We keep getting asked for a radio-controlled tracked mower with a flail head up front, from contractors who cut road banks, dykes and rail cuttings. Today they send people with brushcutters onto ground where nobody should stand. Plan on 150 machines a year. I want the build cost under €32,000, so we can sell at around €55,000 through dealers.

Daily work is on 40-degree banks, and I'd love to advertise 55. It has to cut at least 0.9 m wide, leave the grass at 60 mm or less on verges and at 100 mm or more on dykes, and let the head follow the ground sideways by 8 degrees either way. Customers also want to hang other tools on it, so the front must lift 750 kg at the face where the tool mounts. Between jobs it should drive at 7.5 km/h or better. It must run two and a half hours at full load before anyone has to refuel or swap anything. If the radio drops out or somebody hits the stop, it must halt and stay where it is on the bank.

It travels on a trailer with a 3.5 m bed, and dry weight can't go over 1,500 kg. It also has to get through a 1.5 m gate with everything fitted. Expect dust, chaff, wet grass, hidden stumps and operators who never read instructions. Chaff will block whatever it breathes through, so they must be able to get at that and clean it without tools. Materials, suppliers and how we make it are up to you.

---

**What a 40-degree bank asks for**

I plan on 1,310 kg dry and about 1,370 kg with fuel and oil. Straight up 40 degrees, the tracks must pull 1,370 × 9.81 × sin 40° = 8.6 kN, or 4.3 kN each. Sideways, the machine tips about the outer ends of its rollers, 575 mm from the centre. Its centre of mass would have to lie above 575 / tan 40° = 685 mm to go over. At 55 degrees that limit falls to 403 mm.

The other load cases are 750 kg on the tool face and a stump that catches one skid. For the stump I take 9 kN at 607 mm off centre.

**Diesel or battery, fixed or widening tracks**

A battery for 28 kW over 2.5 hours holds 70 kWh. At 150 Wh/kg it weighs 470 kg. Put in place of the engine and coolers, it brings the machine to about 1,600 kg, over the limit. So I take a 28.2 kW diesel with 28 L of fuel.

Tracks that slide outward would help at 55 degrees, but they need guides, rams and hoses on both sides. The daily 40 degrees don't need them, and the cost aim decides for a fixed width of 1,260 mm.

The coolers sit at the rear, away from the flail. The engine lies lengthwise with its flywheel forward and drives one pump stack. The fuel tank fits under the pumps, which keeps that weight low.

**Pulling and holding**

Each sprocket sits directly on a 400 cc radial-piston wheel motor, so there is no gearbox. The motor brings its own bearings and a spring-applied brake. It gives 1,250 N m rated; the climb needs 4.3 kN × 0.16 m = 690 N m. The rest is for steering. A 22 cc pump section at 2,600 rpm turns it at 143 rpm. With 14 teeth of 72 mm that is 8.6 km/h before leakage.

Reversing uphill loads both runs at the idler, 2 × 4.3 = 8.6 kN. The recoil spring is caged at 9.2 kN, so on a straight climb the idler just stays put, if the estimated mass holds. A turn at rated torque loads it with 2 × 1,250 / 0.16 = 15.6 kN, and it gives way by 40 mm. A higher preload or less torque in reverse must keep the track on its teeth. After 60 mm of recoil at 159 N/mm the spring pushes with 18.7 kN. That is 9.4 kN for each 6305 bearing, which is good for 11.6 kN static.

**Lifting 750 kg with a short nose**

A parallel linkage would keep the tool level, but it doubles the pivots. One welded frame on a 35 mm shaft is enough, because the head works within a few degrees of level.

Two 50/25 rams lie along the chassis and pull. Each gives 1,473 mm² × 18 MPa = 26.5 kN. At the bottom of the travel, the worst place, their lever is 0.12 m, so the pair gives about 6,300 N m. The load needs 7,360 N × 0.545 m = 4,000 N m. A load-holding valve keeps it up. It sits in the valve block, where it can't stop a burst hose from dropping the load, so each ram carries a hose-burst valve on its rod-side port. That it stays open while the head floats is to be tested.

**A head that rolls and survives stumps**

The head turns on a central 70 mm pin in two bronze bushes, with rubber buffers at 10 degrees each way. The stump bends the pin with 9,000 × 607 / 33,700 = 162 MPa, about half of what S355 bears at this size. If grass grips to 45 degrees, the tracks can push with 13.4 kN, or 241 MPa against 325, and a strike at speed adds to that. Pin, mount and lift arms must be worked out for such a strike before release. A box beam under the shell takes the mount's moment out to the side plates. Two springs centre the head. The right one is the stiffer, 10.5 against 2.2 N/mm, because the belt drive hangs on that side.

**Driving the rotor**

A shaft or belt from the engine would have to follow 44 degrees of lift as well as the roll. Hoses do that easily. A motor in line with the rotor would stand 165 mm outside the side plate, farther out than a belt cover, and take every blow in its shaft. So a 30 cc motor stands inboard and drives through three XPA 1060 belts. Pulleys of 125 and 140 mm turn 2,800 rpm into 2,500. The motor plate slides 18 mm in to fit belts and 25 mm out to tension them.

Sixteen stations at 66 mm carry pairs of C45 blades, bevelled on both edges because the rotor reverses. Each bracket of the rear roller bolts to one of three holes in the side plate, for cuts of 55, 90 and 120 mm.

**Made 150 times a year**

Casting patterns and press tools would have to be paid off over 150 machines, so the structure is laser-cut, folded and welded plate. The chassis walls are 8 mm S355, and most covers are 2 mm DC01. This asks for flat outlines, plain bends and edges set back to leave room for fillet welds. Chassis walls, track plates, lift arms and the head's side plates are cut with their holes and welded in jigs, the pivot bosses on a mandrel, so that their holes line up.

Some places need more. The sprocket rings are 450 HB wear steel. The pump plate's spigot and register are milled in one set-up. The rotor's ends are machined in line after welding, and then it is balanced. Rollers, hubs, stubs and pulleys are turned. Engine, pumps, motors, rams, tracks, coolers and radio are bought.

**Air, oil and the stop circuit**

The fan clears its ring by 7 mm. The engine's rubber mounts have stops at 3 mm, so it can't wander into the ring. Woven screens in the rear guard catch chaff. Two hand latches free the guard, and it swings 90 degrees on three hinges.

The oil tank holds 28 L for 23 L of oil, so its cap stays dry to 45 degrees. The charge and gear pumps draw 18 cc × 2,600 = 47 L/min through a 32 mm hose, at 1 m/s.

All valve coils and the fuel solenoid are fed through two relays in series. Each relay has its own contact of the stop button and of the receiver. When either drops, the pumps centre, the brakes close and the engine stops.

Hoses to the head lie in loops beside the lift rams and meet quick couplings on the arms.

**Building and servicing it**

The welded chassis gets its lift frame and rams, then the complete track units. The fuel tank and battery go in before the engine and its pumps. Coolers, deck with oil tank, electrical bay, hood, hoop and rear guard follow, and the head comes last. Track tension is set through a cover in the frame, and the battery slides out behind a nose cover.

**Check against the brief**

The model below still lacks the swing-out oil cooler, which holds up its release.

- 40-degree banks: met for motor torque and for the oil cap. Grip, tipping and the engine's lubrication at that tilt are to be tested; the heavy units lie well below 685 mm.
- 55 degrees: missed. The oil cap is dry only to 45 degrees, and I expect grass to let go at about 45. It would take a winch, another oil tank and a centre of mass well below 403 mm; may we advertise 40 once that is tested?
- Gate, 1.5 m: met. 1,330 mm with the head level, about 1,400 mm rolled hard over.
- Trailer, 3.5 m: met, under 3.15 m with the flap at its farthest.
- 1,500 kg dry: met on the estimate of 1,310 kg; weigh the first machine.
- 750 kg lift: met for ram force. Frame strength and forward tipping are to be tested.
- Cut width: met, 15 × 66 + 2 × 35 = 1,060 mm.
- Cut height: met with new blades, 55 to 120 mm in three steps. The lowest step has only about 5 mm in hand for blade wear.
- Head roll: met, 10 degrees each way.
- 7.5 km/h: to be tested; 7.8 if a tenth is lost to leakage.
- 2.5 hours: to be tested. The engine burns 7.3 kg/h, assuming 260 g/kWh. At 40 degrees with the left side low, a fixed pickup in the middle of the floor would leave about 6.5 of the 23.5 kg of fuel behind, and 17 kg last 2.3 hours. So 260 mm of soft hose with a weighted strainer hangs from the feed port on the right and follows the fuel. On that bank it reaches 40 mm past the middle. The wedge of fuel below its mouth is 106 mm deep and holds 106² / sin 80° × 451 mm = 5.1 L, or 4.3 kg, and the other 19.2 kg last 2.6 hours. On level ground about 2 kg stay behind, which gives 2.9 hours. The baffle stands forward of the hose's reach along the floor. That the hose swings freely and draws no air is to be tested on a bank.
- Stop and hold: the circuit closes the brakes, but their holding torque isn't shown. The motors' order must ask for more than 690 N m each; to be tested on a bank.
- Cleaning without tools: met for the screens and the oil cooler's face, behind the latched guard. To be tested for the air cleaner, whose lid has clips. Missed for the radiator, which stands 15 mm behind the oil cooler and can only be blown through. The oil cooler must swing out on hand latches; how it clears its side panels and lid, and how its hoses follow, has to be worked out.
- €32,000 at 150 a year: not costed; the bought units and the plate work must be priced first. Fixed tracks, plate without patterns or press tools and bought hydraulics serve it.

Some weak spots stay open. The cut is narrower than the tracks, so passes must overlap. Full cutter load (21 kW) plus a 40-degree climb at 4 km/h (9.6 kW) exceeds the engine, so the controller must slow the tracks when engine speed drops; that isn't in the model yet. The rotor has no brake of its own; its closed circuit has to stop it. When the pump centres, the motor works against the 250 bar relief with 30 cc × 25 MPa / 2π = 119 N m, or 134 N m at the rotor. I take 0.15 kg m² for the rotor and pulleys, so from 262 rad/s that is 0.15 × 262 / 134 = 0.3 s, plus the time the pump takes to centre. As the blades can cut someone, the stopping time is to be tested. Nothing measures track speed, so the operator trims the heading; how well that works across a bank is to be tested. The right centring spring has no fatigue reserve if every stroke runs from buffer to buffer. It must become longer or its stroke shorter, and it needs a life test.

design.py (build123d, millimetres) builds the pieces and their assembly, and ends with product, the parts list, where each made piece names the folder of its shop programs. Its other words: bodies: what moves as one, the first standing still; joins: how the copies of a body hold; joints: a tree, each at 0 in the pose drawn; stops: copies that meet at the end of a range; loops: pins that close a linkage; couples: gears, screws, belts and cables; springs: their two ends; cables: drawn only; order: each copy with the way it comes from, and how far; show: about six seconds of the product at work; yearly: how many are made in a year; spec: the ratings, loads, sizes and flows of such a product; drives: what moves each axis; tools: tool points with their payload. Part 1 of 5:

FILE: design.py
"""Radio-controlled tracked slope mower with a front flail head. x forward, y to its left, z up; x = 0 at the middle bottom roller."""
import math
from functools import cache

from build123d import *


RIGHT, LEFT = -1, 1
SIDES = {RIGHT: "right", LEFT: "left"}
X, Y, Z = Vector(1, 0, 0), Vector(0, 1, 0), Vector(0, 0, 1)
PITCH = {3: 0.5, 5: 0.8, 6: 1, 8: 1.25, 10: 1.5, 12: 1.75, 14: 2, 16: 2, 22: 1.5, 42: 2}
CLEAR = {3: 3.4, 5: 5.5, 6: 6.6, 8: 9, 10: 11, 12: 13, 14: 15, 16: 17}
HEX = {5: (8, 3.5), 6: (10, 4), 8: (13, 5.3), 10: (16, 6.4), 12: (18, 7.5), 14: (21, 8.8), 16: (24, 10)}  # across flats, height of the head
NUT_H = {10: 8.4, 14: 12.8}
WELD_NUT = {5: (9, 4), 6: (10, 5), 8: (14, 6.5)}  # DIN 929: across flats, height
LOCK_WASHER = {10: (10.7, 21, 2.5), 12: (13, 25.4, 3.4), 16: (17, 30.7, 3.4)}  # bore, outside, thickness
SEAT_FIT, ROTOR_FIT = 0.012, 0.024  # by which bearing seats are tight: k5 and N7, and m6 and N7 at the rotor
S355, S235, DC01, C45, WEAR = "structural steel S355", "mild steel S235", "steel DC01", "steel C45", "wear steel 450 HB"
YELLOW, BLACK, ZINC = "#f0b400 paint", "#17181a paint", "zinc steel"

# Running gear; points are (x, z), widths are measured from the centre plane
TRACK_Y, TRACK_W, TRACK_LINKS = 515, 230, 51  # rubber track 230 x 72 x 51
CARCASS, TREAD, CORD = 20, 20, 10  # the steel cords lie CORD outside the running face
SPROCKET, SPROCKET_R, TEETH, WHEEL_T = (-570, 315), 150, 14, 20
ROLLER_R, ROLLER_L, ROLLER_PITCH = 65, 120, 220
ROLLERS = [(k * ROLLER_PITCH, CARCASS + TREAD + ROLLER_R) for k in range(-2, 3)]
TOP_ROLLER = (-180, 405)
AXLES = [*ROLLERS, TOP_ROLLER]
IDLER, IDLER_R, IDLER_TRAVEL, IDLER_HUB = (758, 190), 135, 60, 80
TRACK_WHEELS = [(*SPROCKET, SPROCKET_R), (*ROLLERS[0], ROLLER_R), (*ROLLERS[-1], ROLLER_R), (*IDLER, IDLER_R), (*TOP_ROLLER, ROLLER_R)]
FRAME_GAP, OUTER_T, INNER_T, FRAME_TOP, FRAME_TAIL = 160, 8, 15, 260, -392
INNER_Y, OUTER_Y = TRACK_Y - FRAME_GAP / 2 - INNER_T, TRACK_Y + FRAME_GAP / 2 + OUTER_T
SEAM_Z, ROLLER_CHEEK_T = 272, 6
FRAME_EDGE = [(-470, 80, 24), (792, 80), (822, 130), (822, 225), (775, SEAM_Z)]
CHEEK_EDGE = [(-50, SEAM_Z), (-152, 438, 30), (-205, 438, 30), (-252, 378), (FRAME_TAIL, 412)]
OUTER_PLATE = [*FRAME_EDGE, (FRAME_TAIL, SEAM_Z, 0), (FRAME_TAIL, 190), (-470, 135, 24)]
INNER_PLATE = [*FRAME_EDGE, *CHEEK_EDGE, (-520, 440, 80), (-695, 440, 122), (-695, 190, 122), (-500, 190, 20), (-470, 135, 24)]
COVERS = {"rear": ((-96, 218), 190), "front": ((382, 218), 240)}  # centre, distance between the screws
LASHINGS = [(-390, 158), (612, 150)]
BEARING = (25, 62, 17)  # 6305-2RS: 11.6 kN static, for 9.4 kN in an idler at full recoil
BEARING_SPAN, AXLE_D, SEAL_W = 68, 32, 7  # between the two bearings of a roller
RECOIL_Z, BULKHEAD_X, RECOIL_X, YOKE_X, YOKE_H, YOKE_T = 209, -70, 12, 586, 138, 12
BULKHEAD_T, RECOIL_D, RECOIL_WIRE = 20, 100, 20
YOKE_W = FRAME_GAP - 2
LET_DOWN, TAKE_UP, YOKE_STOP = 60, 30, (655, 228)  # how far the grease ram lets the idler back and pushes it on, and the screw that ends this
TIE_ROD, TIE_HEAD, TIE_SEAT = 16, (30, 12), 16
MOTOR_SPIGOT, MOTOR_PCD, HUB_PILOT, HUB_PCD, HUB_Y = 176, 205, 92.7, 140, 585  # wheel motor of frame size 02
END_WASHER_T = 6
BEAMS, BEAM_Z, BEAM, BEAM_FLANGE_T = (-250, 480), 225, (100, 80, 5), 12  # cross beams
BEAM_BOLTS = [(dx, BEAM_Z + dz) for dx in (-70, 70) for dz in (-35, 20)]

# Chassis
TUB_Y, WALL_T, FLOOR_Z, LEDGE_Z, DECK_Z = 225, 8, 181, 450, 580
TUB_IN = TUB_Y - WALL_T
DECK_SCREWS = [(250, 555), (655, 555)]
WALL = [(-790, 295), (-665, 170), (645, 170), (735, 260), (735, 500), (680, 500), (680, 572), (630, 572), (630, 490), (275, 490), (275, 572), (225, 572), (225, LEDGE_Z), (-790, LEDGE_Z)]
FLOOR = [(-778, LEDGE_Z - 6), (-778, 300), (-659, FLOOR_Z), (640, FLOOR_Z), (723, 264), (723, 296)]
NOSE_X, NOSE_BOLTS = 728, [(696, 365), (696, 420)]  # the cover behind which the battery slides out
LEDGE_X, LEDGE_Y, LEDGE_T = (-500, 250), 365, 8
PANEL_BOLTS = [(-745, 425), (-560, 425)]
MOUNTS, MOUNT_H, MOUNT_TRAVEL = [(-430, 258), (-58, 258)], 40, 3  # rubber mounts (x, y) at the timing case and the flywheel housing
TAIL_MOUNT, TAIL_Z, TAIL_T = (502, 80), 380, 6  # and under the pumps' tail
HOOP_X, HOOP_Y, HOOP_TOP, HOOP_R, HOOP = 165, 300, 1180, 190, (60, 40, 4)
HOOP_BOLTS = [(HOOP_X + dx, HOOP_Y + dy) for dx in (-50, 50) for dy in (-12, 40)]
GUARD_BOLTS = [(-450, 325), (-70, 325)]
STAND_BOLTS = [(10, 272), (70, 272)]
FUEL_FEET, OIL_FEET = [(x, s * 204) for x in (115, 375) for s in SIDES], [(x, s * 186) for x in (295, 530) for s in SIDES]
FUEL_FILLER = (-190, 248)  # on the left ledge
FILLER_BOLTS = [(FUEL_FILLER[0] + s * 40, FUEL_FILLER[1]) for s in SIDES]
BATTERY_X, BATTERY_Z, BATTERY = 628, 305, (175, 242, 190)
STRAP_Y = 150

# Lift; its points are (u, w): along and square to the arms, from the pivot
PIVOT, LIFT_POSE, LIFT_RANGE = (600, 250), 18, [-32, 12]
LIFT = Pos(PIVOT[0], 0, PIVOT[1]) * Rot(0, -LIFT_POSE, 0)
ARM_Y, ARM_T, PIN_D, SHAFT_D = 260, 20, 25, 35
BOSS, BUSH_D, BUSH_FIT, PIVOT_GAP = (60, 50), 44, 0.08, 2
BOSS_Y = ARM_Y - 1.5 * BOSS[1] - PIVOT_GAP  # the inner end of each boss in the chassis
RAM_BASE, RAM_PIN, SPRING_Y = (305, 440), (281, 125), 322
RAM_END = (LIFT * Pos(RAM_PIN[0], 0, RAM_PIN[1])).position
TOOL_U, TOOL_T, ARM_TOP, ARM_LOW = 530, 15, 165, -66
ARM = [(-62, ARM_LOW, 60), (TOOL_U, ARM_LOW), (TOOL_U, ARM_TOP), (250, ARM_TOP, 36), (222, 56, 30), (-62, 56, 60)]
ARM_WINDOW = [(295, 28), (362, 92), (440, 92), (462, 28)]
TIE_TUBE = (215, -18)
LUG_Y = ARM_Y + 23  # the inner face of the lug outside each ram's eye
COUPLING_U, COUPLINGS = 402, [(250, 272), (305, 272), (285, 207)]  # (y, w)
ROLL_W, ROLL_POSE, ROLL_STOP, ROLL_PIN = 20, 4, 10, 70
ROLL_HOUSING, ROLL_BUSH = (110, 100), (80, 40, 95, 5)  # diameter, length; and those of the bush's flange
ROLL_U = TOOL_U + TOOL_T + 2 - ROLL_HOUSING[1]  # the housing's rear end
HEAD = LIFT * Pos(0, 0, ROLL_W) * Rot(ROLL_POSE, 0, 0) * Pos(0, 0, -ROLL_W)
BUFFER_Y, BUFFER, BRIDGE_W = 150, (40, 30), 161
TOOL_TOP = ROLL_W + (BRIDGE_W - BUFFER[1] - ROLL_W) * math.cos(math.radians(ROLL_STOP)) - (BUFFER_Y + BUFFER[0] / 2) * math.sin(math.radians(ROLL_STOP))
POST, POST_U, POST_D, SHOULDER = (238, 182), 655, 25, 10  # the upper eye of each centring spring, on a shoulder screw
TETHER, DUST_CAPS = 105, (83, 137)  # along the outer cutter coupling
CHAIN_LINKS, LINK, CHAIN_END = 7, (22, 6), (606, 394)  # a link's width and wire

# Engine, cooling and hydraulics
CRANK_Z, BELL_X, SAE_5 = 470, 40, (356, 333.4, 314.3)  # flywheel housing: outside, bolt circle, bore
FLYWHEEL_X, FLYWHEEL = 12, (215.9, 200)  # SAE J620 size 6.5: pilot and bolt circle
PUMP_PLATE_T, PUMP_SPIGOT, PUMP_PLATE_VENTS = 15, 5, 250
FAN_Z, ALTERNATOR, FAN_BELT_X, FAN_PULLEYS = 690, (-172, 622), -492, (116, 100, 63)
SILENCER, SILENCER_X, SHIELD_R, SHIELD_ARC = (-150, 922), (-455, -90), 88, (20, 215)  # (y, z)
SHIELD_T, SHIELD_HOLE, SHIELD_ROWS, SHIELD_COLUMNS = 1.5, 10, 16, 21
SHIELD_FIXINGS = [(x, angle) for x in (-410, -115) for angle in (34, 200)]
STACK_X, STACK_D, STACK_Z, TAIL_R = -52, 45, 965, 70
COOLANT_HOSES = [(0, 924), (160, 490)]  # (y, z)
CLEANER, CLEANER_X = (150, 925), (-365, -95)
COOLER_X, COOLER_Z, PANEL_Y = (-800, -610), (400, 945), TUB_Y + 3
OIL_COOLER_BOLTS = [(-735, z) for z in (475, 610, 745, 880)]
RADIATOR_BOLTS = [(-655, z) for z in (525, 845)]
COWL_BOLTS, SHROUD_FEET = [(-620, z) for z in (555, 655, 755, 850)], [(-582, 468), (-541, 468)]
SHROUD_BOLTS = COWL_BOLTS + SHROUD_FEET
COWL_X, COWL, FAN_RING = (-635, -594), [(TUB_Y - 2, 458), (TUB_Y - 2, 864), (186, 904)], (410, 36)  # the ring's bore and length
OVERFLOW_X, OVERFLOW_CLIPS = -682, (790, 595, 425)
SHROUD_X, SHROUD = (-607, -510), [(PANEL_Y, 456), (PANEL_Y, 872), (125, 988)]
UPPER_GUARD_Y, UPPER_GUARD_BOLTS = 283, [(-382, 752), (-357, 752), (-125, 708), (-125, 688)]
LOWER_GUARD_Y = 304
FUEL_TANK = (195, [(-30, FLOOR_Z + 4), (-30, 278), (70, 278), (70, 378), (425, 378), (425, FLOOR_Z + 4)])  # half width, side view; 29 L for 28 of fuel
OIL_TANK = (170, [(222, DECK_Z + 4), (222, 860), (311, 860), (585, 762), (585, DECK_Z + 4)])  # 28 L for 23 of oil and the 1 L by which it grows: the cap stays dry to 45 degrees
PORT, PLUG_BOSS, SUCTION = (22, 32, 20), (22, 36, 10), (42, 54, 175)  # thread, outside and length
FUEL_DRAIN, OIL_DRAIN, OIL_LEVEL = (300, 0), (470, 115), (300, 776)
TANK_T, DECK_T = 2, 4
VALVE_BOLTS = [(x, y) for x in (625, 735) for y in (-55, 55)]

# Covers; their points lie on the inside of the sheet
SKIN_T, MESH_T, RIVET_HOLE = 2, 0.8, 5.3
GUARD_Y = PANEL_Y - SKIN_T
GUARD = [(-805, 400), (-805, 990), (-838, 1040), (-1025, 1040), (-1095, 970), (-930, 400)]
GUARD_WAIST, GUARD_CORNER = 660, (60, 50)  # how far the corner facet reaches back and in, at the waist and at the foot
GUARD_WINDOWS = [[(-1056, 980), (-1012, 1016), (-858, 1016), (-838, 984), (-840, 760), (-1040, 928)], [(-1030, 893), (-845, 737), (-943, 594)], [(-937, 568), (-840, 710), (-842, 484), (-914, 484)]]
GUARD_RIVETS = [(-1045, 1003), (-932, 1027), (-835, 1007), (-824, 810), (-828, 738), (-826, 610), (-880, 468), (-962, 590), (-1043, 878), (-949, 838), (-892, 651)]
HINGE_HOLES, GUARD_SWING = (-19, 0, 19), 90
GUARD_HINGE, HINGE_Z, LATCH_Z, LATCH_X = (-802.5, -PANEL_Y - 6), (476, 675, 885), (530, 875), -775
HOOD_X, HOOD_Y, HOOD_Z, HOOD_TOP_Y = 200, 260, (587, 828, 940), 140  # at the rear: edge, crease, top
HOOD_TAPER, HOOD_FALL, HOOD_NOSE, HOOD_BROW = 0.13, 0.32, (833, 670), 808
HOOD_NOTCH = [(740, HOOD_Z[0]), (700, 645), (650, 648), (490, HOOD_Z[0])]
BAY_X, BAY, STAND_Z = (-18, 194), [(250, 712), (250, 903), (195, 948)], 738
BAY_SCREWS, BAY_CHAMFER = [(10, 720), (105, 720)], 32
TONGUE_X, TONGUE_Y, TONGUE_TOP = HOOD_X + 3, (88, 172), 780  # the stand's tongue, which the bulkhead holds against sway
TONGUE_BOLTS = [(105, 762), (155, 762)]  # (y, z)
DOOR, DOOR_OPENING, DOOR_SCREW = (BAY_X[0], 133, BAY[0][1], 890), (-8, 124, 742, 872), (10, 881)
DISPLAY, STOP_BUTTON, ISOLATOR, AERIAL = (82, 836), (105, 0), (112, -140), (70, 110)
SIGN_HOLES = [(118, 866), (46, 842), (116, 840)]
CASE, CASE_AT, CASE_WALL, CASE_LID = (120, 220, 80), (58, -75), 4, 14  # it slides out through the right door
BOARD, BOARD_T, BOARD_SHIFT, BOARD_LIFT = (100, 170), 2, -8, 10  # in the case
SOCKET, SOCKET_Z, SOCKET_SCREW, PLUG_L = (66, 28), 40, 41, 50  # its window in the case
RECEIVER = ((130, 184), (-120, 30), 95)
# Each output of the board: its coil and the coil's ohms
BOARD_OUTPUTS = [("Fuel solenoid", 12), ("Throttle", 12), ("Starter relay", 48), ("Right forward", 10), ("Right reverse", 10), ("Left forward", 10), ("Left reverse", 10),
                 ("Cutter forward", 10), ("Cutter reverse", 10), ("Lift up", 8), ("Lift down", 8), ("Flap open", 8), ("Flap shut", 8), ("Brake release", 8), ("Lift float", 8)]
# The board's keyed headers: (x, y), and where their tails meet the socket
BOARD_HEADERS = {"J1": (-39, -64, -28), "J2": (-26, 74, -17), "J3": (-6, 74, -6), "J4": (21, 74, 17), "J5": (-41, -6, 6), "J6": (41, -6, 28)}
CABLE_HOLES = [(30, 146), (95, 146), (160, 146), (160, -218)]
HOSE_WAY, CABLE_WAY = 70, 38
BOARD_HOLES = [(s * (BOARD[0] / 2 - 5), y) for s in SIDES for y in (5 - BOARD[1] / 2, -32, 20, BOARD[1] / 2 - 5)]

# Flail head, in the lift's (u, w)
HEAD_IN, SIDE_T, SHELL_T = 570, 10, 4
HEAD_Y, SKID_Y = HEAD_IN + SIDE_T, HEAD_IN + 2 * SIDE_T
SHELL = [(668, -75), (668, -10), (800, 95), (890, 140), (1030, 140), (1146, 111)]
ROTOR, HINGE, REAR_ROLLER = (950, -25), (1172, 100), (760, -182)
SIDE_FOOT = [(1352, 104, 6), (1356, -104, 20), (1180, -176, 200), (950, -202, 200), (668, -202, 14), (664, -130, 60), (660, -50, 60)]
SIDE_NOSE = [(1040, 147, 60), (1150, 128, 60), (1190, 127, 30)]
LEFT_SIDE = [*SIDE_FOOT, (662, -4, 10), (826, 128, 60), (884, 190, 20), (918, 200, 20), *SIDE_NOSE]
RIGHT_SIDE = [*SIDE_FOOT, (636, 150, 100), (630, 338, 100), (782, 338, 100), (960, 196, 200), *SIDE_NOSE]
SKID_SOLE = [(676, -186), (720, -210), (1060, -210), (1270, -148), (1368, -76)]
SKID = [*[(*p, 60) for p in SKID_SOLE[1:-1]], SKID_SOLE[-1], (1356, -20, 100), (1336, 92, 50), (1226, 108, 56), (1188, 6, 60), (1128, -22, 40), (1092, -92, 100), (915, -168, 200), (674, -164, 8), SKID_SOLE[0]]
SKID_BOLTS = [(692, -180), (1172, -146), (1314, -62), (1322, -90)]
# The roller's bracket swings about ROLLER_PIVOT, and its second bolt takes one of three holes on an arc: cuts of 55, 90 and 120 mm
ROLLER_PIVOT, HEIGHT_R, HEIGHT_ANGLES = (880, -186), 90, (134, 147, 160)
HEIGHT_HOLES = [(ROLLER_PIVOT[0] + HEIGHT_R * math.cos(math.radians(a)), ROLLER_PIVOT[1] + HEIGHT_R * math.sin(math.radians(a))) for a in HEIGHT_ANGLES]
ROLLER_BOLTS = [ROLLER_PIVOT, HEIGHT_HOLES[0]]
HEAD_BEAM = (120, 40, 4)  # under the shell's rear slope
MOUNT_U, MOUNT_T, MOUNT_Y, CHEEK_Y = TOOL_U + TOOL_T + 7.5, 15, 185, 168
PIN_ENDS, PIN_PLATE_U = (ROLL_U - ROLL_BUSH[3] - 0.5, 638), 622
HOOK = (676, 450, 36)  # the lower eye of each centring spring (u, y, w)
RIGHT_COIL = (50, 6.5, 21)  # the right one's outside, wire and active turns; stouter for its load and stroke
SPRING_PLUG = (40, 16, 2)  # in each of its ends: the round thread's mean diameter and length, and the turns that it holds
PLUG_EYE = (26, 12.5, 6, 18)  # outside, bore, thickness, and from its centre to the plug's face
REAR_SKIRT = [(SHELL[0][0], -28), (SHELL[0][0], -82), (618, -205)]
SKIRT_W, SKIRT_BOLTS = -48, [200 * k - 500 for k in range(6)]
ROTOR_D, ROTOR_HALF, FLAIL_R, STATION_PITCH = 114.3, 525, 82, 66
STATIONS = [((k - 7.5) * STATION_PITCH, (0, 180, 90, 270, 180, 0, 270, 90)[k % 8]) for k in range(16)]  # each eight balance in force and moment
BLADE_T, BLADE_W, BLADE_KNEE, BLADE_LEG, LUG_GAP, LUG_T = 5, 34, 30, 50, 32, 8
STUB_PCD, JOURNAL, ROTOR_BEARING, BEARING_Y = 74, 40, (80, 23), 562
STUB_D, INNER_SEAL_W, WRAP_GAP, WEIGHT_Y = 50, 8, 2, 462
ROTOR_FACE, ROTOR_REGISTER = 100, (40, 8)  # where each stub sits
NIPPLE_ANGLE, NIPPLE_L, GREASE_WAY, JACKING = 210, 34, 42, (150, 330)
JOURNAL_R = (JOURNAL + ROTOR_FIT) / 2
HOUSING_D, HOUSING_SPIGOT, HOUSING_PCD, HOUSING_T, HOUSING_SHIM = 152, 100, 126, 14, 1
HOUSING_Y = HEAD_Y + HOUSING_SHIM
BELT_CENTRES, BELT_ANGLE, PULLEY_Y, GROOVES, GROOVE_PITCH = 322, 130, 612, 3, 15  # SPA 1060, new
ROTOR_PULLEY, MOTOR_PULLEY, PULLEY_W = 140, 125, 50
BELT_LINE = Pos(ROTOR[0], 0, ROTOR[1]) * Rot(0, -BELT_ANGLE, 0)  # the belt drive's points are (a, l): along it from the rotor, and across toward the rear
SAE_B = (101.6, 146)  # pilot and bolt spacing of the SAE B two-bolt flange
CLAMP_BOLTS, MOTOR_PLATE_T = [(212, -28), (212, 28)], 12
BELT_SLACK, BELT_TAKE_UP = 18, 25  # how far the motor slides in, to fit belts, and out, as they stretch
SLOT_L, SLOT_SHIFT = BELT_SLACK + BELT_TAKE_UP, (BELT_SLACK - BELT_TAKE_UP) / 2
COVER_L, COVER_R, COVER_Y, COVER_GAP, JACK = 333, 100, 690, 1, (125, 126)
EAR = (JACK[0] + 35, JACK[0] + 75)  # of the motor plate, where it passes under the cover's wall
COVER_SCREWS = [(-89, 0), (58, -89), (58, 89), (275, -89), (275, 89), (COVER_L + 89, 0)]
FLAP_Y, FLAP_CHEEK_T, FLAP_TRAVEL = 560, 8, 75
FLAP = [(1172.6, 115.2), (1190, 238), (1210, 264), (1228, 335), (1296, 318)]
FLAP_RUBBER = [(1238, 332.5), (1308, 315), (1338, 256), (1364, 140)]
FLAP_RAM_BASE, FLAP_RAM_END, CLEVIS_GAP = (690, 207), (1135, 243), 32
FLAP_RAM_L = math.dist(FLAP_RAM_BASE, FLAP_RAM_END)


# ---------------------------------------------------------------- Features
def corners(points, r=0):
    """A flat face through points; corners take the radius r, or their own third number."""
    edges, ends = [], []
    for k, point in enumerate(points):
        here, radius = Vector(*point[:2]), point[2] if len(point) > 2 else r
        back, on = ((Vector(*points[j % len(points)][:2]) - here).normalized() for j in (k - 1, k + 1))
        half = math.radians(back.get_angle(on)) / 2
        a, b = (here + way * (radius / math.tan(half)) for way in (back, on))
        if radius:
            edges.append(Edge.make_three_point_arc(a, here + (back + on).normalized() * (radius / math.sin(half) - radius), b))
        ends.append((a, b))
    edges += [Edge.make_line(p[1], q[0]) for p, q in zip(ends, ends[1:] + ends[:1]) if (p[1] - q[0]).length > 1e-6]
    return Face(Wire(edges))


def outline(points, r=0, mode=Mode.ADD):
    add(corners(points, r), mode=mode)


def holes(points, d):
    with Locations(*map(tuple, points)):
        Circle(d / 2, mode=Mode.SUBTRACT)


def slots(points, length, width, angle=0):
    with Locations(*points):
        SlotOverall(length, width, rotation=angle, mode=Mode.SUBTRACT)


def box(x0, x1, y0, y1):
    return [(x0, y0), (x1, y0), (x1, y1), (x0, y1)]


def both(half):
    """The whole outline from its half on one side of the upright centre line."""
    return [*half, *[(-p[0], *p[1:]) for p in reversed(half)]]


def around(r, angle, centre=(0, 0)):
    return centre[0] + r * math.cos(math.radians(angle)), centre[1] + r * math.sin(math.radians(angle))


def ring(d, count, start=0, centre=(0, 0)):
    return [around(d / 2, start + 360 * k / count, centre) for k in range(count)]


def facing(point, way):
    """A place whose z axis points along way."""
    way = Vector(way).normalized()
    along = Y if abs(way.X) > 0.9 else X
    return Location(Plane(Vector(point), along - way * along.dot(way), way))


def xyz(point):
    return [round(v, 10) for v in Vector(point)]


def spot(frame, *point):
    return xyz((frame * Pos(*point)).position)


def heading(frame, way):
    return xyz((frame * Pos(way)).position - frame.position)


def across(y0, y1):
    """The place of a plate that is drawn in side view and lies between y0 and y1."""
    return Location(Plane.XZ.offset(-max(y0, y1)))


def upright(x):
    """The place of a plate that is drawn in end view, from x forward."""
    return Location(Plane.YZ.offset(x))


def outward(side, points, y):
    """Places at (x, z) points that face away from the centre plane."""
    return [facing((x, side * y, z), Y * side) for x, z in points]


def lathe(profile):
    """The half section (r, z) of a round piece."""
    return Plane.XZ * corners(profile)


def rod(a, b, d, mode=Mode.ADD):
    a, b = Vector(a), Vector(b)
    add(Solid.make_cylinder(d / 2, (b - a).length, Plane(a, z_dir=b - a)), mode=mode)


def block(xs, ys, zs, r=0, mode=Mode.ADD):
    spans = [sorted(span) for span in (xs, ys, zs)]
    solid = Solid.make_box(*(b - a for a, b in spans), Plane([a for a, _ in spans]))
    add(solid.fillet(r, solid.edges()) if r else solid, mode=mode)


def drill(places, d, depth):
    """Holes from each place down its z axis."""
    add([place * Solid.make_cylinder(d / 2, depth + 0.5, Plane((0, 0, -depth))) for place in places], mode=Mode.SUBTRACT)


def tap(places, d, depth):
    """Blind threads, with the core drill three pitches deeper."""
    core, deep = (d - PITCH[d]) / 2, depth + 3 * PITCH[d]
    hole = Solid.revolve(lathe([(0, 0), (d / 2, 0), (d / 2, -depth), (core, -depth), (core, -deep), (0, -deep - 0.6 * core)]), 360, Axis.Z)
    add([place * hole for place in places], mode=Mode.SUBTRACT)


def threads(places, d, depth, male=False):
    return [{"male": male, "d": d, "pitch": PITCH[d], "from": list(p.position), "to": list((p * Pos(0, 0, -depth)).position)} for p in places]


def elbow(path, d, r, wall=0):
    """Round stock that is bent through points."""
    with BuildLine() as line:
        FilletPolyline(*path, radius=r)
    with BuildSketch(Plane(path[0], z_dir=Vector(path[1]) - Vector(path[0]))) as section:
        Circle(d / 2)
        if wall:
            Circle(d / 2 - wall, mode=Mode.SUBTRACT)
    sweep(section.sketch, line.wire())


def wrap(wheels, grow=0):
    """The path of a belt round wheels (x, y, r), listed anticlockwise."""
    turns = [math.degrees(math.atan2(b[1] - a[1], b[0] - a[0]) - math.acos((a[2] - b[2]) / math.dist(a[:2], b[:2]))) for a, b in zip(wheels, wheels[1:] + wheels[:1])]
    edges = []
    for k, (wheel, after) in enumerate(zip(wheels, wheels[1:] + wheels[:1])):
        start, swept = turns[k - 1], (turns[k] - turns[k - 1]) % 360
        edges.append(Edge.make_three_point_arc(*(around(wheel[2] + grow, start + swept * f, wheel) for f in (0, 0.5, 1))))
        edges.append(Edge.make_line(around(wheel[2] + grow, turns[k], wheel), around(after[2] + grow, turns[k], after)))
    return Wire(edges)


def normal(facet):
    points = [Vector(p) for p in facet]
    return sum((a.cross(b) for a, b in zip(points, points[1:] + points[:1])), Vector()).normalized()


def flat(points):
    return Face(Wire.make_polygon([Vector(p) for p in points]))


def inset(facet, margin):
    """The corners of a convex facet, drawn in by margin."""
    points, out = [Vector(p) for p in facet], []
    for k, here in enumerate(points):
        back, on = ((points[j % len(points)] - here).normalized() for j in (k - 1, k + 1))
        out.append(here + (back + on) * (margin / back.cross(on).length))
    return out


def strip(section, y0, y1):
    """The facets of a sheet that follows (x, z) points from y0 to y1."""
    return [[(a[0], y0, a[1]), (b[0], y0, b[1]), (b[0], y1, b[1]), (a[0], y1, a[1])] for a, b in zip(section, section[1:])]


def arch(section, x0, x1):
    """The facets of a sheet that follows (y, z) points from x0 to x1."""
    return [[(x, y, z) for y, x, z in facet] for facet in strip(section, x0, x1)]


def shared(a, b, c, d):
    """Whether the edges a-b and c-d run together for some way."""
    along = (b - a).normalized()
    low, high = sorted((p - a).dot(along) for p in (c, d))
    return max((p - a).cross(along).length for p in (c, d)) < 1e-3 and min(high, (b - a).length) - max(low, 0) > 1


def fold(facets, t, r, toward):
    """Folded sheet with the inside radius r. The facets are one of its faces, each sharing an edge with an earlier one; the metal lies on the side of the first that toward names."""
    facets = [[Vector(p) for p in facet] for facet in facets]
    sides = lambda facet: list(zip(facet, facet[1:] + facet[:1]))
    if normal(facets[0]).dot(Vector(toward)) < 0:
        facets[0].reverse()
    faces, bends = [flat(facet) for facet in facets], []
    for k, facet in enumerate(facets[1:], 1):
        j, a, b, c, d = next((j, a, b, c, d) for j in range(k) for a, b in sides(facets[j]) for c, d in sides(facet) if shared(a, b, c, d))
        along, up = (b - a).normalized(), normal(facets[j])
        if (d - c).dot(along) > 0:
            facet.reverse()
        out, on = along.cross(up), along.cross(normal(facet))
        angle, hollow = out.get_angle(on), on.dot(up) > 0
        back = (r + t * hollow) * math.tan(math.radians(angle / 2))
        for index, way in ((j, -out), (k, on)):
            faces[index] = (faces[index] - flat([a + along * u + way * v for u, v in box(-3000, 3000, -0.01, back)])).faces()[0]
        bends.append((j, k, a, along, up, out, on, back, angle, hollow))
    solids = [Solid.extrude(face, normal(facet) * t) for face, facet in zip(faces, facets)]
    for j, k, a, along, up, out, on, back, angle, hollow in bends:
        spans = [[(v.center() - a).dot(along) for v in faces[index].vertices() if abs((v.center() - a).dot(way) - back) < 1e-3] for index, way in ((j, -out), (k, on))]
        p, q = (a - out * back + along * u for u in (max(map(min, spans)), min(map(max, spans))))
        axis = Axis(p + up * (r + t), -along) if hollow else Axis(p - up * r, along)
        solids.append(Solid.revolve(flat([p, q, q + up * t, p + up * t]), angle, axis))
    add(solids[0].fuse(*solids[1:], tol=1e-4))


def window(points, r, t):
    """A cut-out with round corners through the sheet in which these points lie."""
    plane = Plane(Vector(points[0]), Vector(points[1]) - Vector(points[0]), normal(points))
    face = corners([tuple(plane.to_local_coords(Vector(p)))[:2] for p in points], r)
    extrude(plane * face, amount=t + 0.5, both=True, mode=Mode.SUBTRACT)


# ---------------------------------------------------------------- The list of pieces
PIECES = {}


def listed(make, name, entry):
    make = cache(make)
    make.piece, PIECES[name] = name, entry
    return make


def made(material, finish, **more):
    return lambda make: listed(make, make.__name__[5:].replace("_", " ").capitalize(), {"folder": make.__name__[5:], "material": material, "finish": finish, **more})


def bought(what, finish, grams, **more):
    return lambda make: listed(make, make.__name__[5:].replace("_", " ").capitalize(), {"bought": what, "finish": finish, "grams": grams, **more})


# ---------------------------------------------------------------- Standard parts
def hexagon(flats, z0, z1):
    add(Solid.extrude(Pos(0, 0, z0) * corners(ring(flats / math.cos(math.pi / 6), 6)), Z * (z1 - z0)))


@cache
def bolt(d, length, shank=0):
    """Hexagon bolt; with a plain shank where something swings on it."""
    def make():
        with BuildPart() as p:
            hexagon(HEX[d][0], 0, HEX[d][1])
            rod((0, 0, 0), (0, 0, -length), d)
        return p.part
    if shank:
        return listed(make, f"Pivot bolt M{d}x{length}", {"bought": f"pivot bolt M{d}x{length} 10.9 with a plain shank of {shank} mm", "finish": ZINC, "material": "steel", "threads": threads([Pos(0, 0, -shank)], d, length - shank, True)})
    return listed(make, f"Bolt M{d}x{length}", {"bought": f"ISO4017 M{d}x{length}"})


@cache
def screw(kind, d, length):
    """Socket screw with a cap, button or countersunk head."""
    standard, head = {"Cap": ("ISO4762", [(0, d), (0.75 * d, d), (0.75 * d, 0), (d / 2, 0)]),
                      "Button": ("ISO7380", [(0, 0.55 * d), (0.4 * d, 0.55 * d), (0.75 * d, 0.3 * d), (0.875 * d, 0.08 * d), (0.875 * d, 0), (d / 2, 0)]),
                      "Countersunk": ("ISO10642", [(0, 0), (1.12 * d, 0), (d / 2, -0.62 * d)])}[kind]

    def make():
        with BuildPart() as p:
            revolve(lathe([*head, (d / 2, -length), (0, -length)]), Axis.Z)
            extrude(Pos(0, 0, head[0][1]) * corners(ring(0.7 * d, 6)), amount=0.35 * d, dir=-Z, mode=Mode.SUBTRACT)
        return p.part
    return listed(make, f"{kind} screw M{d}x{length}", {"bought": f"{standard} M{d}x{length}"})


@cache
def nut(d, locking=False):
    def make():
        with BuildPart() as p:
            hexagon(HEX[d][0], 0, 0.9 * d if locking else NUT_H[d])
            if locking:
                rod((0, 0, 0), (0, 0, 1.2 * d), 1.4 * d)
            rod((0, 0, 0), (0, 0, 1.2 * d), d, Mode.SUBTRACT)
        return p.part
    return listed(make, f"{'Lock nut' if locking else 'Nut'} M{d}", {"bought": f"{'ISO7040' if locking else 'ISO4032'} M{d}"})


@cache
def weld_nut(d):
    flats, height = WELD_NUT[d]

    def make():
        with BuildPart() as p:
            extrude(corners(ring(flats / math.cos(math.pi / 6), 6, 30), 0.5), amount=height, dir=Z)
            rod((0, 0, 0), (0, 0, height), d, Mode.SUBTRACT)
        return p.part
    return listed(make, f"Weld nut M{d}", {"bought": f"hexagon weld nut DIN 929 M{d}", "finish": BLACK, "material": S235, "threads": threads([Pos(0, 0, height)], d, height)})


@cache
def lock_washer(d):
    """Screws without one of these or a lock nut are set with thread locker"""
    bore, outside, t = LOCK_WASHER[d]
    return listed(lambda: sleeve(bore, outside, t), f"Lock washer M{d}", {"bought": f"wedge-lock washer pair M{d}, {bore} x {outside} x {t}", "finish": ZINC, "material": "steel"})


def behind(places, t):
    """Places on the far face of a sheet or stack, facing the other way."""
    return [place * Pos(0, 0, -t) * Rot(180, 0, 0) for place in places]


def sleeve(bore, d, length, chamfer=0):
    with BuildPart() as p:
        revolve(lathe(barrel(bore, d, length, chamfer)), Axis.Z)
    return p.part


def barrel(bore, d, length, c):
    """The half section of a sleeve or pin with chamfered edges."""
    if not c:
        return box(bore / 2, d / 2, 0, length)
    inside = [(bore / 2 + c, length), (bore / 2, length - c), (bore / 2, c), (bore / 2 + c, 0)] if bore else [(0, length), (0, 0)]
    return [(d / 2 - c, 0), (d / 2, c), (d / 2, length - c), (d / 2 - c, length), *inside]


# ---------------------------------------------------------------- Running gear
@bought("rubber track 230 x 72 x 51 with steel cords and cores", "#2b2b2b rubber", 58000, material="rubber")
def make_track():
    path = wrap(TRACK_WHEELS, CORD)
    first = path.param_at_point(around(SPROCKET_R + CORD, 180, SPROCKET))
    link = lambda k: Location(Plane(path.position_at(f := (first + k / TRACK_LINKS) % 1), path.tangent_at(f), path.tangent_at(f).cross(Z)))
    half, lugs, horns = TRACK_W / 2, [], []
    for k in range(TRACK_LINKS):
        for s in SIDES:
            lug = flat([(18 + x, s * 14, z) for x, z in both([(18, 1), (9, CARCASS + TREAD - CORD)])])
            lugs.append(link(k + 0.25 * s) * Solid.extrude(lug, Vector(-36, s * (half - 15), 0)))
            horn = flat([(x, s * 13, z) for x, z in both([(15, 4 - CORD), (7, -CORD - 22)])])
            horns.append(link(k + 0.5) * Solid.extrude(horn, Y * s * 14))
    with BuildPart() as p:
        extrude(Face(wrap(TRACK_WHEELS, CARCASS), [wrap(TRACK_WHEELS)]), amount=half, both=True)
        add(lugs + horns)
        extrude(Face(wrap(TRACK_WHEELS, CARCASS + TREAD)), amount=TRACK_W, both=True, mode=Mode.INTERSECT)
        add([link(k) * Solid.make_box(36, WHEEL_T + 4, 28, Plane((-18, -WHEEL_T / 2 - 2, -CORD - 4))) for k in range(TRACK_LINKS)], mode=Mode.SUBTRACT)
    return p.part


def cover_screws(which):
    (x, z), span = COVERS[which]
    return [(x - span / 2, z), (x + span / 2, z)]


@made(S355, BLACK)
def make_outer_track_plate():
    with BuildPart() as p:
        with BuildSketch():
            outline(OUTER_PLATE, 6)
            holes(ROLLERS, CLEAR[12])
            holes([IDLER], 30)
            for which, (centre, span) in COVERS.items():
                slots([centre], span - 36, 56)
                holes(cover_screws(which), 8)
        extrude(amount=OUTER_T)
    return p.part


@made(S355, BLACK)
def make_top_roller_cheek():
    with BuildPart() as p:
        with BuildSketch():
            outline([(*CHEEK_EDGE[0], 0), *CHEEK_EDGE[1:], (FRAME_TAIL, SEAM_Z, 0)], 6)
            holes([TOP_ROLLER], CLEAR[12])
        extrude(amount=ROLLER_CHEEK_T)
    return p.part


@made(S355, BLACK)
def make_inner_track_plate():
    with BuildPart() as p:
        with BuildSketch():
            outline(INNER_PLATE, 6)
            holes(AXLES, CLEAR[12])
            holes([SPROCKET], MOTOR_SPIGOT + 0.4)
            holes(ring(MOTOR_PCD, 6, 30, SPROCKET) + [(x + dx, z) for x in BEAMS for dx, z in BEAM_BOLTS] + [YOKE_STOP], 12)
        extrude(amount=INNER_T)
    return p.part


@made(S355, BLACK)
def make_track_frame_top():
    half, notch = FRAME_GAP / 2, WHEEL_T / 2 + 8
    with BuildPart() as p:
        with BuildSketch():
            outline([(-375, -half), (770, -half), (770, -notch), (550, -notch, 8), (550, notch, 8), (770, notch), (770, half), (-375, half)])
        extrude(amount=6)
    return p.part


@made(S235, BLACK)
def make_track_frame_tail():
    with BuildPart() as p:
        fold(strip([(FRAME_TAIL + 3, 195), (FRAME_TAIL + 3, 405), (-262, 374)], -FRAME_GAP / 2, FRAME_GAP / 2), 5, 6, X)
    return p.part


@made(S355, BLACK)
def make_tensioner_bulkhead():
    with BuildPart() as p:
        with BuildSketch():
            outline(box(-FRAME_GAP / 2, FRAME_GAP / 2, 176, FRAME_TOP))
            holes([(0, RECOIL_Z)], CLEAR[16])
        extrude(amount=BULKHEAD_T)
    return p.part


@made(S235, BLACK)
def make_yoke_rail():
    with BuildPart() as p:
        Box(270, 20, 15, align=(Align.MIN, Align.CENTER, Align.MAX))
    return p.part


@made(S355, BLACK)
def make_lashing_eye():
    with BuildPart() as p:
        fold(strip([(-30, 0), (-30, 26), (30, 26), (30, 0)], -26, 26), 5, 8, X)
    return p.part


def access_cover(which):
    span = COVERS[which][1]
    with BuildPart() as p:
        with BuildSketch():
            SlotOverall(span + 28, 80)
            holes([(-span / 2, 0), (span / 2, 0)], CLEAR[8])
        extrude(amount=3)
    return p.part


@made(S235, BLACK)
def make_rear_access_cover():
    return access_cover("rear")


@made(S235, BLACK)
def make_front_access_cover():
    return access_cover("front")


def bearing_bore(length):
    """The bore of a roller or hub from top to bottom: at each end a seat for a bearing and its seal, with a shoulder."""
    seat, shoulder = (BEARING[1] - SEAT_FIT) / 2, (length - BEARING_SPAN) / 2
    low = [(27, shoulder), (seat, shoulder), (seat, 1), (seat + 1, 0)]
    return [*[(r, length - z) for r, z in reversed(low)], *low]


@made(C45, BLACK)
def make_track_roller():
    low = [(ROLLER_R - 3, 0), (ROLLER_R, 3), (ROLLER_R, 24), (ROLLER_R - 1, 25), (40, 25)]  # the waist clears the track's guide horns
    with BuildPart() as p:
        revolve(lathe([*low, *[(r, ROLLER_L - z) for r, z in reversed(low)], *bearing_bore(ROLLER_L)]), Axis.Z)
    return p.part


def axle(length):
    seat, shoulder = (BEARING[0] + SEAT_FIT) / 2, (length - BEARING_SPAN) / 2
    low = [(0, 0), (seat - 1, 0), (seat, 1), (seat, shoulder), (AXLE_D / 2, shoulder)]
    with BuildPart() as p:
        revolve(lathe([*low, *[(r, length - z) for r, z in reversed(low)]]), Axis.Z)
        tap([facing((0, 0, 0), -Z), facing((0, 0, length), Z)], 12, 27)
    return p.part


@made(C45, "steel")
def make_roller_axle():
    return axle(FRAME_GAP)


@made(C45, "steel")
def make_idler_axle():
    return axle(YOKE_W - 2 * YOKE_T)


def axle_spacer(length):
    """It holds the bearing against the axle's shoulder, and the seal runs on it."""
    return sleeve(BEARING[0] + 0.1, AXLE_D, (length - BEARING_SPAN) / 2 - BEARING[2], 0.5)


@made(C45, "steel")
def make_roller_spacer():
    return axle_spacer(FRAME_GAP)


@made(C45, "steel")
def make_idler_spacer():
    return axle_spacer(YOKE_W - 2 * YOKE_T)


@bought("radial shaft seal with dust lip 32 x 62 x 7, NBR, packed with grease", "black rubber", 35, material="rubber NBR")
def make_roller_seal():
    return sleeve(AXLE_D, BEARING[1], SEAL_W)


BALL_BEARING = "sealed ball bearing 6305-2RS, 25 x 62 x 17"


@bought(BALL_BEARING, "steel", 75, material="steel")
def make_bearing_inner():
    return sleeve(BEARING[0], 36.6, BEARING[2])


@bought(BALL_BEARING, "steel", 155, material="steel")
def make_bearing_outer():
    return sleeve(36.8, BEARING[1], BEARING[2])


@made(S355, ZINC)
def make_end_washer():
    with BuildPart() as p:
        with BuildSketch():
            Circle(26)
            holes([(0, 0)], CLEAR[12])
        extrude(amount=END_WASHER_T)
    return p.part


@made(S355, BLACK)
def make_idler_disc():
    with BuildPart() as p:
        with BuildSketch():
            Circle(IDLER_R)
            holes([(0, 0)], IDLER_HUB + 0.4)
            holes(ring(168, 6), 50)
        extrude(amount=WHEEL_T)
    return p.part


@made(S355, BLACK)
def make_idler_hub():
    with BuildPart() as p:
        revolve(lathe([*barrel(0, IDLER_HUB, ROLLER_L, 1)[:4], *bearing_bore(ROLLER_L)]), Axis.Z)
    return p.part


@made(S355, BLACK)
def make_yoke_arm():
    with BuildPart() as p:
        with BuildSketch():
            outline([(YOKE_X + 15 - IDLER[0], -YOKE_H / 2), (36, -YOKE_H / 2, 12), (36, YOKE_H / 2, 12), (YOKE_X + 15 - IDLER[0], YOKE_H / 2)])
            for s in SIDES:  # one of them takes the stop screw
                slots([(YOKE_STOP[0] - IDLER[0] + (LET_DOWN - TAKE_UP) / 2, s * (YOKE_STOP[1] - IDLER[1]))], LET_DOWN + TAKE_UP + 14, 14)
        extrude(amount=YOKE_T)
        with Locations((0, 0, YOKE_T)):
            CounterSinkHole(CLEAR[12] / 2, 13.45, counter_sink_angle=90)
    return p.part


@made(S355, BLACK)
def make_yoke_back():
    with BuildPart() as p:
        with BuildSketch():
            Rectangle(YOKE_W, YOKE_H)
            holes([(0, RECOIL_Z - IDLER[1])], CLEAR[TIE_ROD])
        extrude(amount=15)
    return p.part


ADJUSTER = "grease track adjuster, 40 mm bore, 100 mm stroke, with spring seat, guide, M16 tie rod 10.9 and hollow M16 stud"
GUIDE_END = YOKE_X - IDLER_TRAVEL - BULKHEAD_X


@bought(ADJUSTER, BLACK, 7200, material="steel", threads=threads([Pos(0, 0, -BULKHEAD_T)], 16, 22, True))
def make_track_adjuster():
    """The grease nipple on its stud faces the rear access cover. The tie rod's head slides in the guide."""
    seat, nose, catch = RECOIL_X - BULKHEAD_X, GUIDE_END, GUIDE_END - TIE_SEAT
    tip, collar, guide = -BULKHEAD_T - 22, RECOIL_D / 2, RECOIL_D / 2 - RECOIL_WIRE - 1
    neck, room, floor = TIE_ROD / 2 + 1, TIE_HEAD[0] / 2 + 1, catch - TIE_HEAD[1] - IDLER_TRAVEL - 4
    with BuildPart() as p:
        revolve(lathe([(0, tip - 14), (3, tip - 14), (3, tip - 4), (5, tip - 4), (5, tip), (8, tip), (8, 0), (20, 0), (20, LET_DOWN), (guide, LET_DOWN), (guide, seat - 16), (collar, seat - 16), (collar, seat),
                       (guide, seat), (guide, nose - 3), (guide - 3, nose), (neck, nose), (neck, catch), (room, catch), (room, floor), (0, floor)]), Axis.Z)
    return p.part


TIE_END = YOKE_X + 35 - BULKHEAD_X


@bought(ADJUSTER, "steel", 240, material="steel", threads=threads([Pos(0, 0, TIE_END)], TIE_ROD, 30, True))
def make_tie_rod():
    """Its nut holds the yoke against the spring, so that the preload stays caged when the track is slack or off."""
    catch = GUIDE_END - TIE_SEAT
    with BuildPart() as p:
        rod((0, 0, catch - TIE_HEAD[1]), (0, 0, catch), TIE_HEAD[0])
        rod((0, 0, catch), (0, 0, TIE_END), TIE_ROD)
    return p.part


@made("spring steel", BLACK)
def make_recoil_spring():
    """159 N/mm, 9.2 kN as caged: both runs of a track that pulls the machine backward up 45 degrees, where grass lets go. 18.8 kN and 670 MPa at the stop."""
    return sleeve(RECOIL_D - 2 * RECOIL_WIRE, RECOIL_D, YOKE_X - RECOIL_X)


WHEEL_MOTOR = "radial-piston hydraulic wheel motor 400 cc, 320 bar, with spring-applied multi-disc brake and case drain"
HUB_FACE = HUB_Y - INNER_Y
STUDS = [Pos(x, y, HUB_FACE + 28) for x, y in ring(HUB_PCD, 5, 180)]


@bought(WHEEL_MOTOR, BLACK, 26000, material="cast iron")
def make_wheel_motor():
    """Origin on the mounting face; the bearing support points along +z."""
    with BuildPart() as p:
        revolve(lathe([(0, -172), (62, -172), (70, -164), (70, -122), (86, -116), (86, -16), (116, -16), (116, 0), (MOTOR_SPIGOT / 2, 0), (MOTOR_SPIGOT / 2, 14), (74, 22), (60, HUB_FACE - 20),
                       (30.1, HUB_FACE - 20), (30.1, -40), (0, -40)]), Axis.Z)
        block((60, 98), (-40, 40), (-112, -62), 5)  # ports
        drill([Pos(x, y, 0) for x, y in ring(MOTOR_PCD, 6, 30)], CLEAR[12], 16)
    return p.part


@bought(WHEEL_MOTOR, YELLOW, 7000, material="steel", threads=threads(STUDS, 14, 28, True))
def make_wheel_hub():
    with BuildPart() as p:
        revolve(lathe([(0, -39.9), (30, -39.9), (30, HUB_FACE - 17), (85, HUB_FACE - 17), (85, HUB_FACE), (HUB_PILOT / 2, HUB_FACE), (HUB_PILOT / 2, HUB_FACE + 23), (HUB_PILOT / 2 - 2, HUB_FACE + 25),
                       (38, HUB_FACE + 25), (36, HUB_FACE + 22), (5, HUB_FACE + 22), (0, HUB_FACE + 15)]), Axis.Z)
        for stud in STUDS:
            rod(stud.position, stud.position - Z * 28, 14)
    return p.part


@made(WEAR, BLACK)
def make_sprocket_ring():
    tooth = corners([(SPROCKET_R - 6, -17), (SPROCKET_R + 20, -7, 4), (SPROCKET_R + 20, 7, 4), (SPROCKET_R - 6, 17)])
    with BuildPart() as p:
        with BuildSketch():
            Circle(SPROCKET_R)
            with PolarLocations(0, TEETH):
                add(tooth)
            holes([(0, 0)], 190)
        extrude(amount=WHEEL_T)
    return p.part


@made(S355, BLACK)
def make_sprocket_drum():
    return sleeve(203, 219, HUB_Y - TRACK_Y - WHEEL_T / 2)


@made(S355, BLACK)
def make_sprocket_disc():
    with BuildPart() as p:
        with BuildSketch():
            Circle(114)
            holes([(0, 0)], HUB_PILOT + 0.3)
            holes(ring(HUB_PCD, 5, 180), CLEAR[14])
        extrude(amount=10)
    return p.part

# ---------------------------------------------------------------- Chassis
@made(S355, BLACK)
def make_chassis_wall():
    with BuildPart() as p:
        with BuildSketch():
            outline(WALL, 6)
            with Locations(*[(x, BEAM_Z) for x in BEAMS]):
                RectangleRounded(BEAM[0] + 0.3, BEAM[1] + 0.3, 10, mode=Mode.SUBTRACT)
            holes([PIVOT], BOSS[0] + 0.4)
            holes([RAM_BASE], PIN_D + 0.3)
            slots([(-400, 325)], 130, 90)  # hoses to the wheel motor
            slots([(480, 380)], 130, 60)  # hoses to the lift ram
            holes(PANEL_BOLTS, 8)
            holes(DECK_SCREWS + NOSE_BOLTS, CLEAR[8])
        extrude(amount=WALL_T)
    return p.part


@made(S235, BLACK)
def make_chassis_floor():
    with BuildPart() as p:
        fold(strip(FLOOR, -TUB_IN, TUB_IN), 5, 6, -X)
        drill([Pos(*at, FLOOR_Z) for at in FUEL_FEET], CLEAR[8], 5)
        drill([Pos(-400, 0, FLOOR_Z)], 80, 5)  # to drain the sump
        drill([Pos(*FUEL_DRAIN, FLOOR_Z)], 50, 5)
    return p.part


@made(S355, BLACK)
def make_cross_beam():
    with BuildPart() as p:
        with BuildSketch():
            RectangleRounded(BEAM[0], BEAM[1], 2 * BEAM[2])
            RectangleRounded(BEAM[0] - 2 * BEAM[2], BEAM[1] - 2 * BEAM[2], BEAM[2], mode=Mode.SUBTRACT)
        extrude(amount=INNER_Y - BEAM_FLANGE_T, both=True)
    return p.part


@made(S355, BLACK)
def make_beam_flange():
    with BuildPart() as p:
        with BuildSketch():
            outline(box(-90, 90, BEAM_Z - 55, BEAM_Z + 48), 8)
            holes(BEAM_BOLTS, CLEAR[12])
            holes([(0, BEAM_Z)], 40)
        extrude(amount=BEAM_FLANGE_T)
    return p.part


@made(S355, BLACK)
def make_ledge():
    with BuildPart() as p:
        with BuildSketch():
            outline([(LEDGE_X[0], TUB_Y), (LEDGE_X[1], TUB_Y), (LEDGE_X[1], LEDGE_Y, 6), (85, LEDGE_Y, 20), (60, LEDGE_Y - 22, 20), (LEDGE_X[0], LEDGE_Y - 22, 20)])
            holes(HOOP_BOLTS, CLEAR[12])
            holes(MOUNTS, CLEAR[10])
            holes(GUARD_BOLTS + STAND_BOLTS + FILLER_BOLTS, 8)
        extrude(amount=LEDGE_T)
    return p.part


@made(S355, BLACK)
def make_ledge_gusset():
    with BuildPart() as p:
        with BuildSketch():
            outline([(0, 0), (0, -115), (25, -115, 6), (110, -65, 6), (110, 0)])
        extrude(amount=8)
    return p.part


@made(S355, BLACK)
def make_ram_lug():
    with BuildPart() as p:
        with BuildSketch():
            outline([(LEDGE_X[1] - RAM_BASE[0], -70), (34, -40, 30), (34, 34, 32), (LEDGE_X[1] - RAM_BASE[0], 10)])
            holes([(0, 0)], PIN_D + 0.3)
        extrude(amount=12)
    return p.part


@made(S355, BLACK)
def make_ram_pad():
    return sleeve(PIN_D + 0.3, 64, 12)


@made(S355, BLACK)
def make_pivot_boss():
    """The bosses of one weldment are welded on a mandrel."""
    return sleeve(BUSH_D, *BOSS, 1)


@made(S355, BLACK)
def make_pivot_tube():
    return sleeve(BOSS[0] - 10, BOSS[0], 2 * BOSS_Y)


@bought("self-lubricating graphite-plugged bronze bush 35 x 44 x 50", "bronze", 220, material="phosphor bronze")
def make_pivot_bush():
    return sleeve(SHAFT_D + 0.15, BUSH_D + BUSH_FIT, BOSS[1], 0.8)


@bought("pack of shim rings DIN 988 35 x 45, chosen to leave 0.2 mm", "steel", 9, material="steel")
def make_pivot_shim():
    return sleeve(SHAFT_D + 0.1, 45, PIVOT_GAP - 0.2)


@made(S235, BLACK)
def make_nose_cover():
    foot, knee, top = FLOOR[-1][1] + 2, 345, 440
    with BuildPart() as p:
        fold([[(NOSE_X, y, z) for y, z in both([(TUB_IN - 9, foot), (TUB_IN - 9, knee), (TUB_IN, knee), (TUB_IN, top)])],
              *[[(x, s * TUB_IN, z) for x, z in box(NOSE_X - 56, NOSE_X, knee, top)] for s in SIDES]], 3, 3, -X)
        drill([place for s in SIDES for place in outward(s, NOSE_BOLTS, TUB_IN)], CLEAR[8], 3)
    return p.part


@made(C45, "steel")
def make_pivot_shaft():
    half = ARM_Y + BOSS[1] / 2 + 0.5
    with BuildPart() as p:
        Cylinder(SHAFT_D / 2, 2 * half)
        tap([facing((0, 0, s * half), Z * s) for s in SIDES], 12, 24)
    return p.part


@made(S235, BLACK)
def make_battery_shelf():
    with BuildPart() as p:
        fold(strip(both([(BATTERY[0] / 2 + 0.2, 30), (BATTERY[0] / 2 + 0.2, 0)]), -TUB_IN, TUB_IN), 4, 4, X)
        drill([Pos(0, s * STRAP_Y, 0) for s in SIDES], CLEAR[8], 4)
    return p.part


# ---------------------------------------------------------------- Lift
@made(S355, BLACK)
def make_lift_arm():
    with BuildPart() as p:
        with BuildSketch():
            outline(ARM)
            outline(ARM_WINDOW, 12, Mode.SUBTRACT)
            holes([(0, 0)], BOSS[0] + 0.4)
            holes([RAM_PIN], PIN_D)
        extrude(amount=ARM_T)
    return p.part


@made(S355, BLACK)
def make_tie_tube():
    return sleeve(50, 60, 2 * ARM_Y - ARM_T)


@made(S355, BLACK)
def make_tool_plate():
    with BuildPart() as p:
        with BuildSketch():
            outline(both([(ARM_Y + 22, ARM_LOW - 8), (ARM_Y + 22, ARM_TOP + 8), (POST[0] + 15, POST[1] + 26), (POST[0] - 26, POST[1] + 26), (POST[0] - 26, TOOL_TOP)]), 8)
            holes([(0, ROLL_W)], ROLL_HOUSING[0] + 0.4)
            holes([(s * POST[0], POST[1]) for s in SIDES], POST_D + 0.3)
            slots([(s * 150, 10) for s in SIDES], 130, 70)
        extrude(amount=TOOL_T)
    return p.part


@made(S355, BLACK)
def make_roll_housing():
    return sleeve(ROLL_BUSH[0], *ROLL_HOUSING, 1)


@made(S355, BLACK)
def make_housing_stay():
    with BuildPart() as p:
        with BuildSketch():
            with Locations((0, ROLL_W)):
                Rectangle(2 * ARM_Y - ARM_T, 160)
            holes([(0, ROLL_W)], ROLL_HOUSING[0] + 0.4)
        extrude(amount=10)
    return p.part


@bought("self-lubricating graphite-plugged bronze flange bush 70 x 80 x 40", "bronze", 490, material="phosphor bronze")
def make_roll_bush():
    """Origin under the flange."""
    d, length, flange, t = ROLL_BUSH
    bore, seat = ROLL_PIN / 2 + 0.08, (d + BUSH_FIT) / 2
    with BuildPart() as p:
        revolve(lathe([(bore, t - length), (seat - 1, t - length), (seat, t - length + 1), (seat, 0), (flange / 2, 0), (flange / 2, t), (bore + 1, t), (bore, t - 1)]), Axis.Z)
    return p.part


@made(S355, BLACK)
def make_spring_post():
    length = POST_U - SHOULDER / 2 - TOOL_U
    with BuildPart() as p:
        Cylinder(POST_D / 2, length, align=(Align.CENTER, Align.CENTER, Align.MIN))
        tap([Pos(0, 0, length)], 10, 20)
    return p.part


@bought("shoulder screw ISO 7379, 12 x 10, M10", ZINC, 35, material="steel", threads=threads([Pos(0, 0, -SHOULDER)], 10, 16, True))
def make_shoulder_screw():
    with BuildPart() as p:
        revolve(lathe([(0, 9), (9, 9), (9, 0), (6, 0), (6, -SHOULDER), (5, -SHOULDER), (5, -SHOULDER - 16), (0, -SHOULDER - 16)]), Axis.Z)
        extrude(Pos(0, 0, 9) * corners(ring(7, 6)), amount=5, dir=-Z, mode=Mode.SUBTRACT)
    return p.part


@made(S355, BLACK)
def make_coupling_bracket():
    with BuildPart() as p:
        with BuildSketch():
            outline([(ARM_Y - 10, ARM_TOP), (ARM_Y + 10, ARM_TOP), (315, 180, 15), (332, 298, 20), (224, 298, 20), (224, 240, 10)])
            holes(COUPLINGS, 22)
        extrude(amount=10)
    return p.part


def ram_pin(y0, y1, end):
    """A pin from y0 with its collar at y1; outside the collar, end is the profile on which the float spring or its chain hangs."""
    r, collar, neck = PIN_D / 2 - 0.025, y1 - y0, SPRING_Y - y0
    revolve(lathe([(0, 0), (r - 1, 0), (r, 1), (r, collar), (18, collar), (18, neck - 5), (10, neck - 5), *[(x, neck + z) for x, z in end]]), Axis.Z)
    tap([facing((0, 0, 0), -Z)], 12, 24)


@made("alloy steel 42CrMo4", ZINC)
def make_ram_base_pin():
    with BuildPart() as p:
        ram_pin(TUB_IN, LUG_Y + 12, [(10, 4), (9, 5), (0, 5)])
        tap([Pos(0, 0, SPRING_Y + 5 - TUB_IN)], 12, 24)
    return p.part


@made("alloy steel 42CrMo4", ZINC)
def make_ram_rod_pin():
    with BuildPart() as p:
        ram_pin(ARM_Y - 24, ARM_Y + 24, [(10, 5), (18, 5), (18, 11), (17, 12), (0, 12)])
    return p.part


LIFT_RAM = "double-acting hydraulic cylinder 50/25 x 135, 200 bar, with rod clevis and a hose-burst valve on the rod-side port"
RAM_PORTS = ((75, 42), (325, 68))  # along the ram, and how far out the hose starts; the rod side holds the load
RAM_L = math.dist(RAM_BASE, (RAM_END.X, RAM_END.Z))


@bought(LIFT_RAM, BLACK, 4450, material="steel")
def make_lift_ram():
    """Along z from the base eye, whose pin lies along y."""
    with BuildPart() as p:
        rod((0, -22, 0), (0, 22, 0), 54)
        block((-20, 20), (-20, 20), (0, 46))
        revolve(lathe([(0, 45), (26, 45), (30, 49), (30, 350), (27, 353), (12.55, 353), (12.55, 60), (0, 60)]), Axis.Z)
        for z, end in RAM_PORTS:
            rod((22, 0, z), (end, 0, z), 22)
        z, end = RAM_PORTS[1]
        rod((44, 0, z), (end - 4, 0, z), 27)  # hose-burst valve
        rod((0, -22, 0), (0, 22, 0), PIN_D + 0.1, Mode.SUBTRACT)
    return p.part


@bought(LIFT_RAM, "chrome", 2300, material="steel")
def make_lift_rod():
    with BuildPart() as p:
        rod((0, -24, RAM_L), (0, 24, RAM_L), 50)
        block((-20, 20), (-24, 24), (RAM_L - 88, RAM_L))
        block((-30, 30), (-11, 11), (RAM_L - 72, RAM_L + 30), mode=Mode.SUBTRACT)
        rod((0, 0, 130), (0, 0, RAM_L - 88), 25)
        rod((0, -24, RAM_L), (0, 24, RAM_L), PIN_D, Mode.SUBTRACT)
    return p.part


def windings(r, wire, start, end, turns):
    """The outside of a coil's half section."""
    step = (end - start) / turns
    return [point for k in range(turns) for point in ((r - wire / 2, start + k * step), (r, start + (k + 0.3) * step), (r, start + (k + 0.7) * step))]
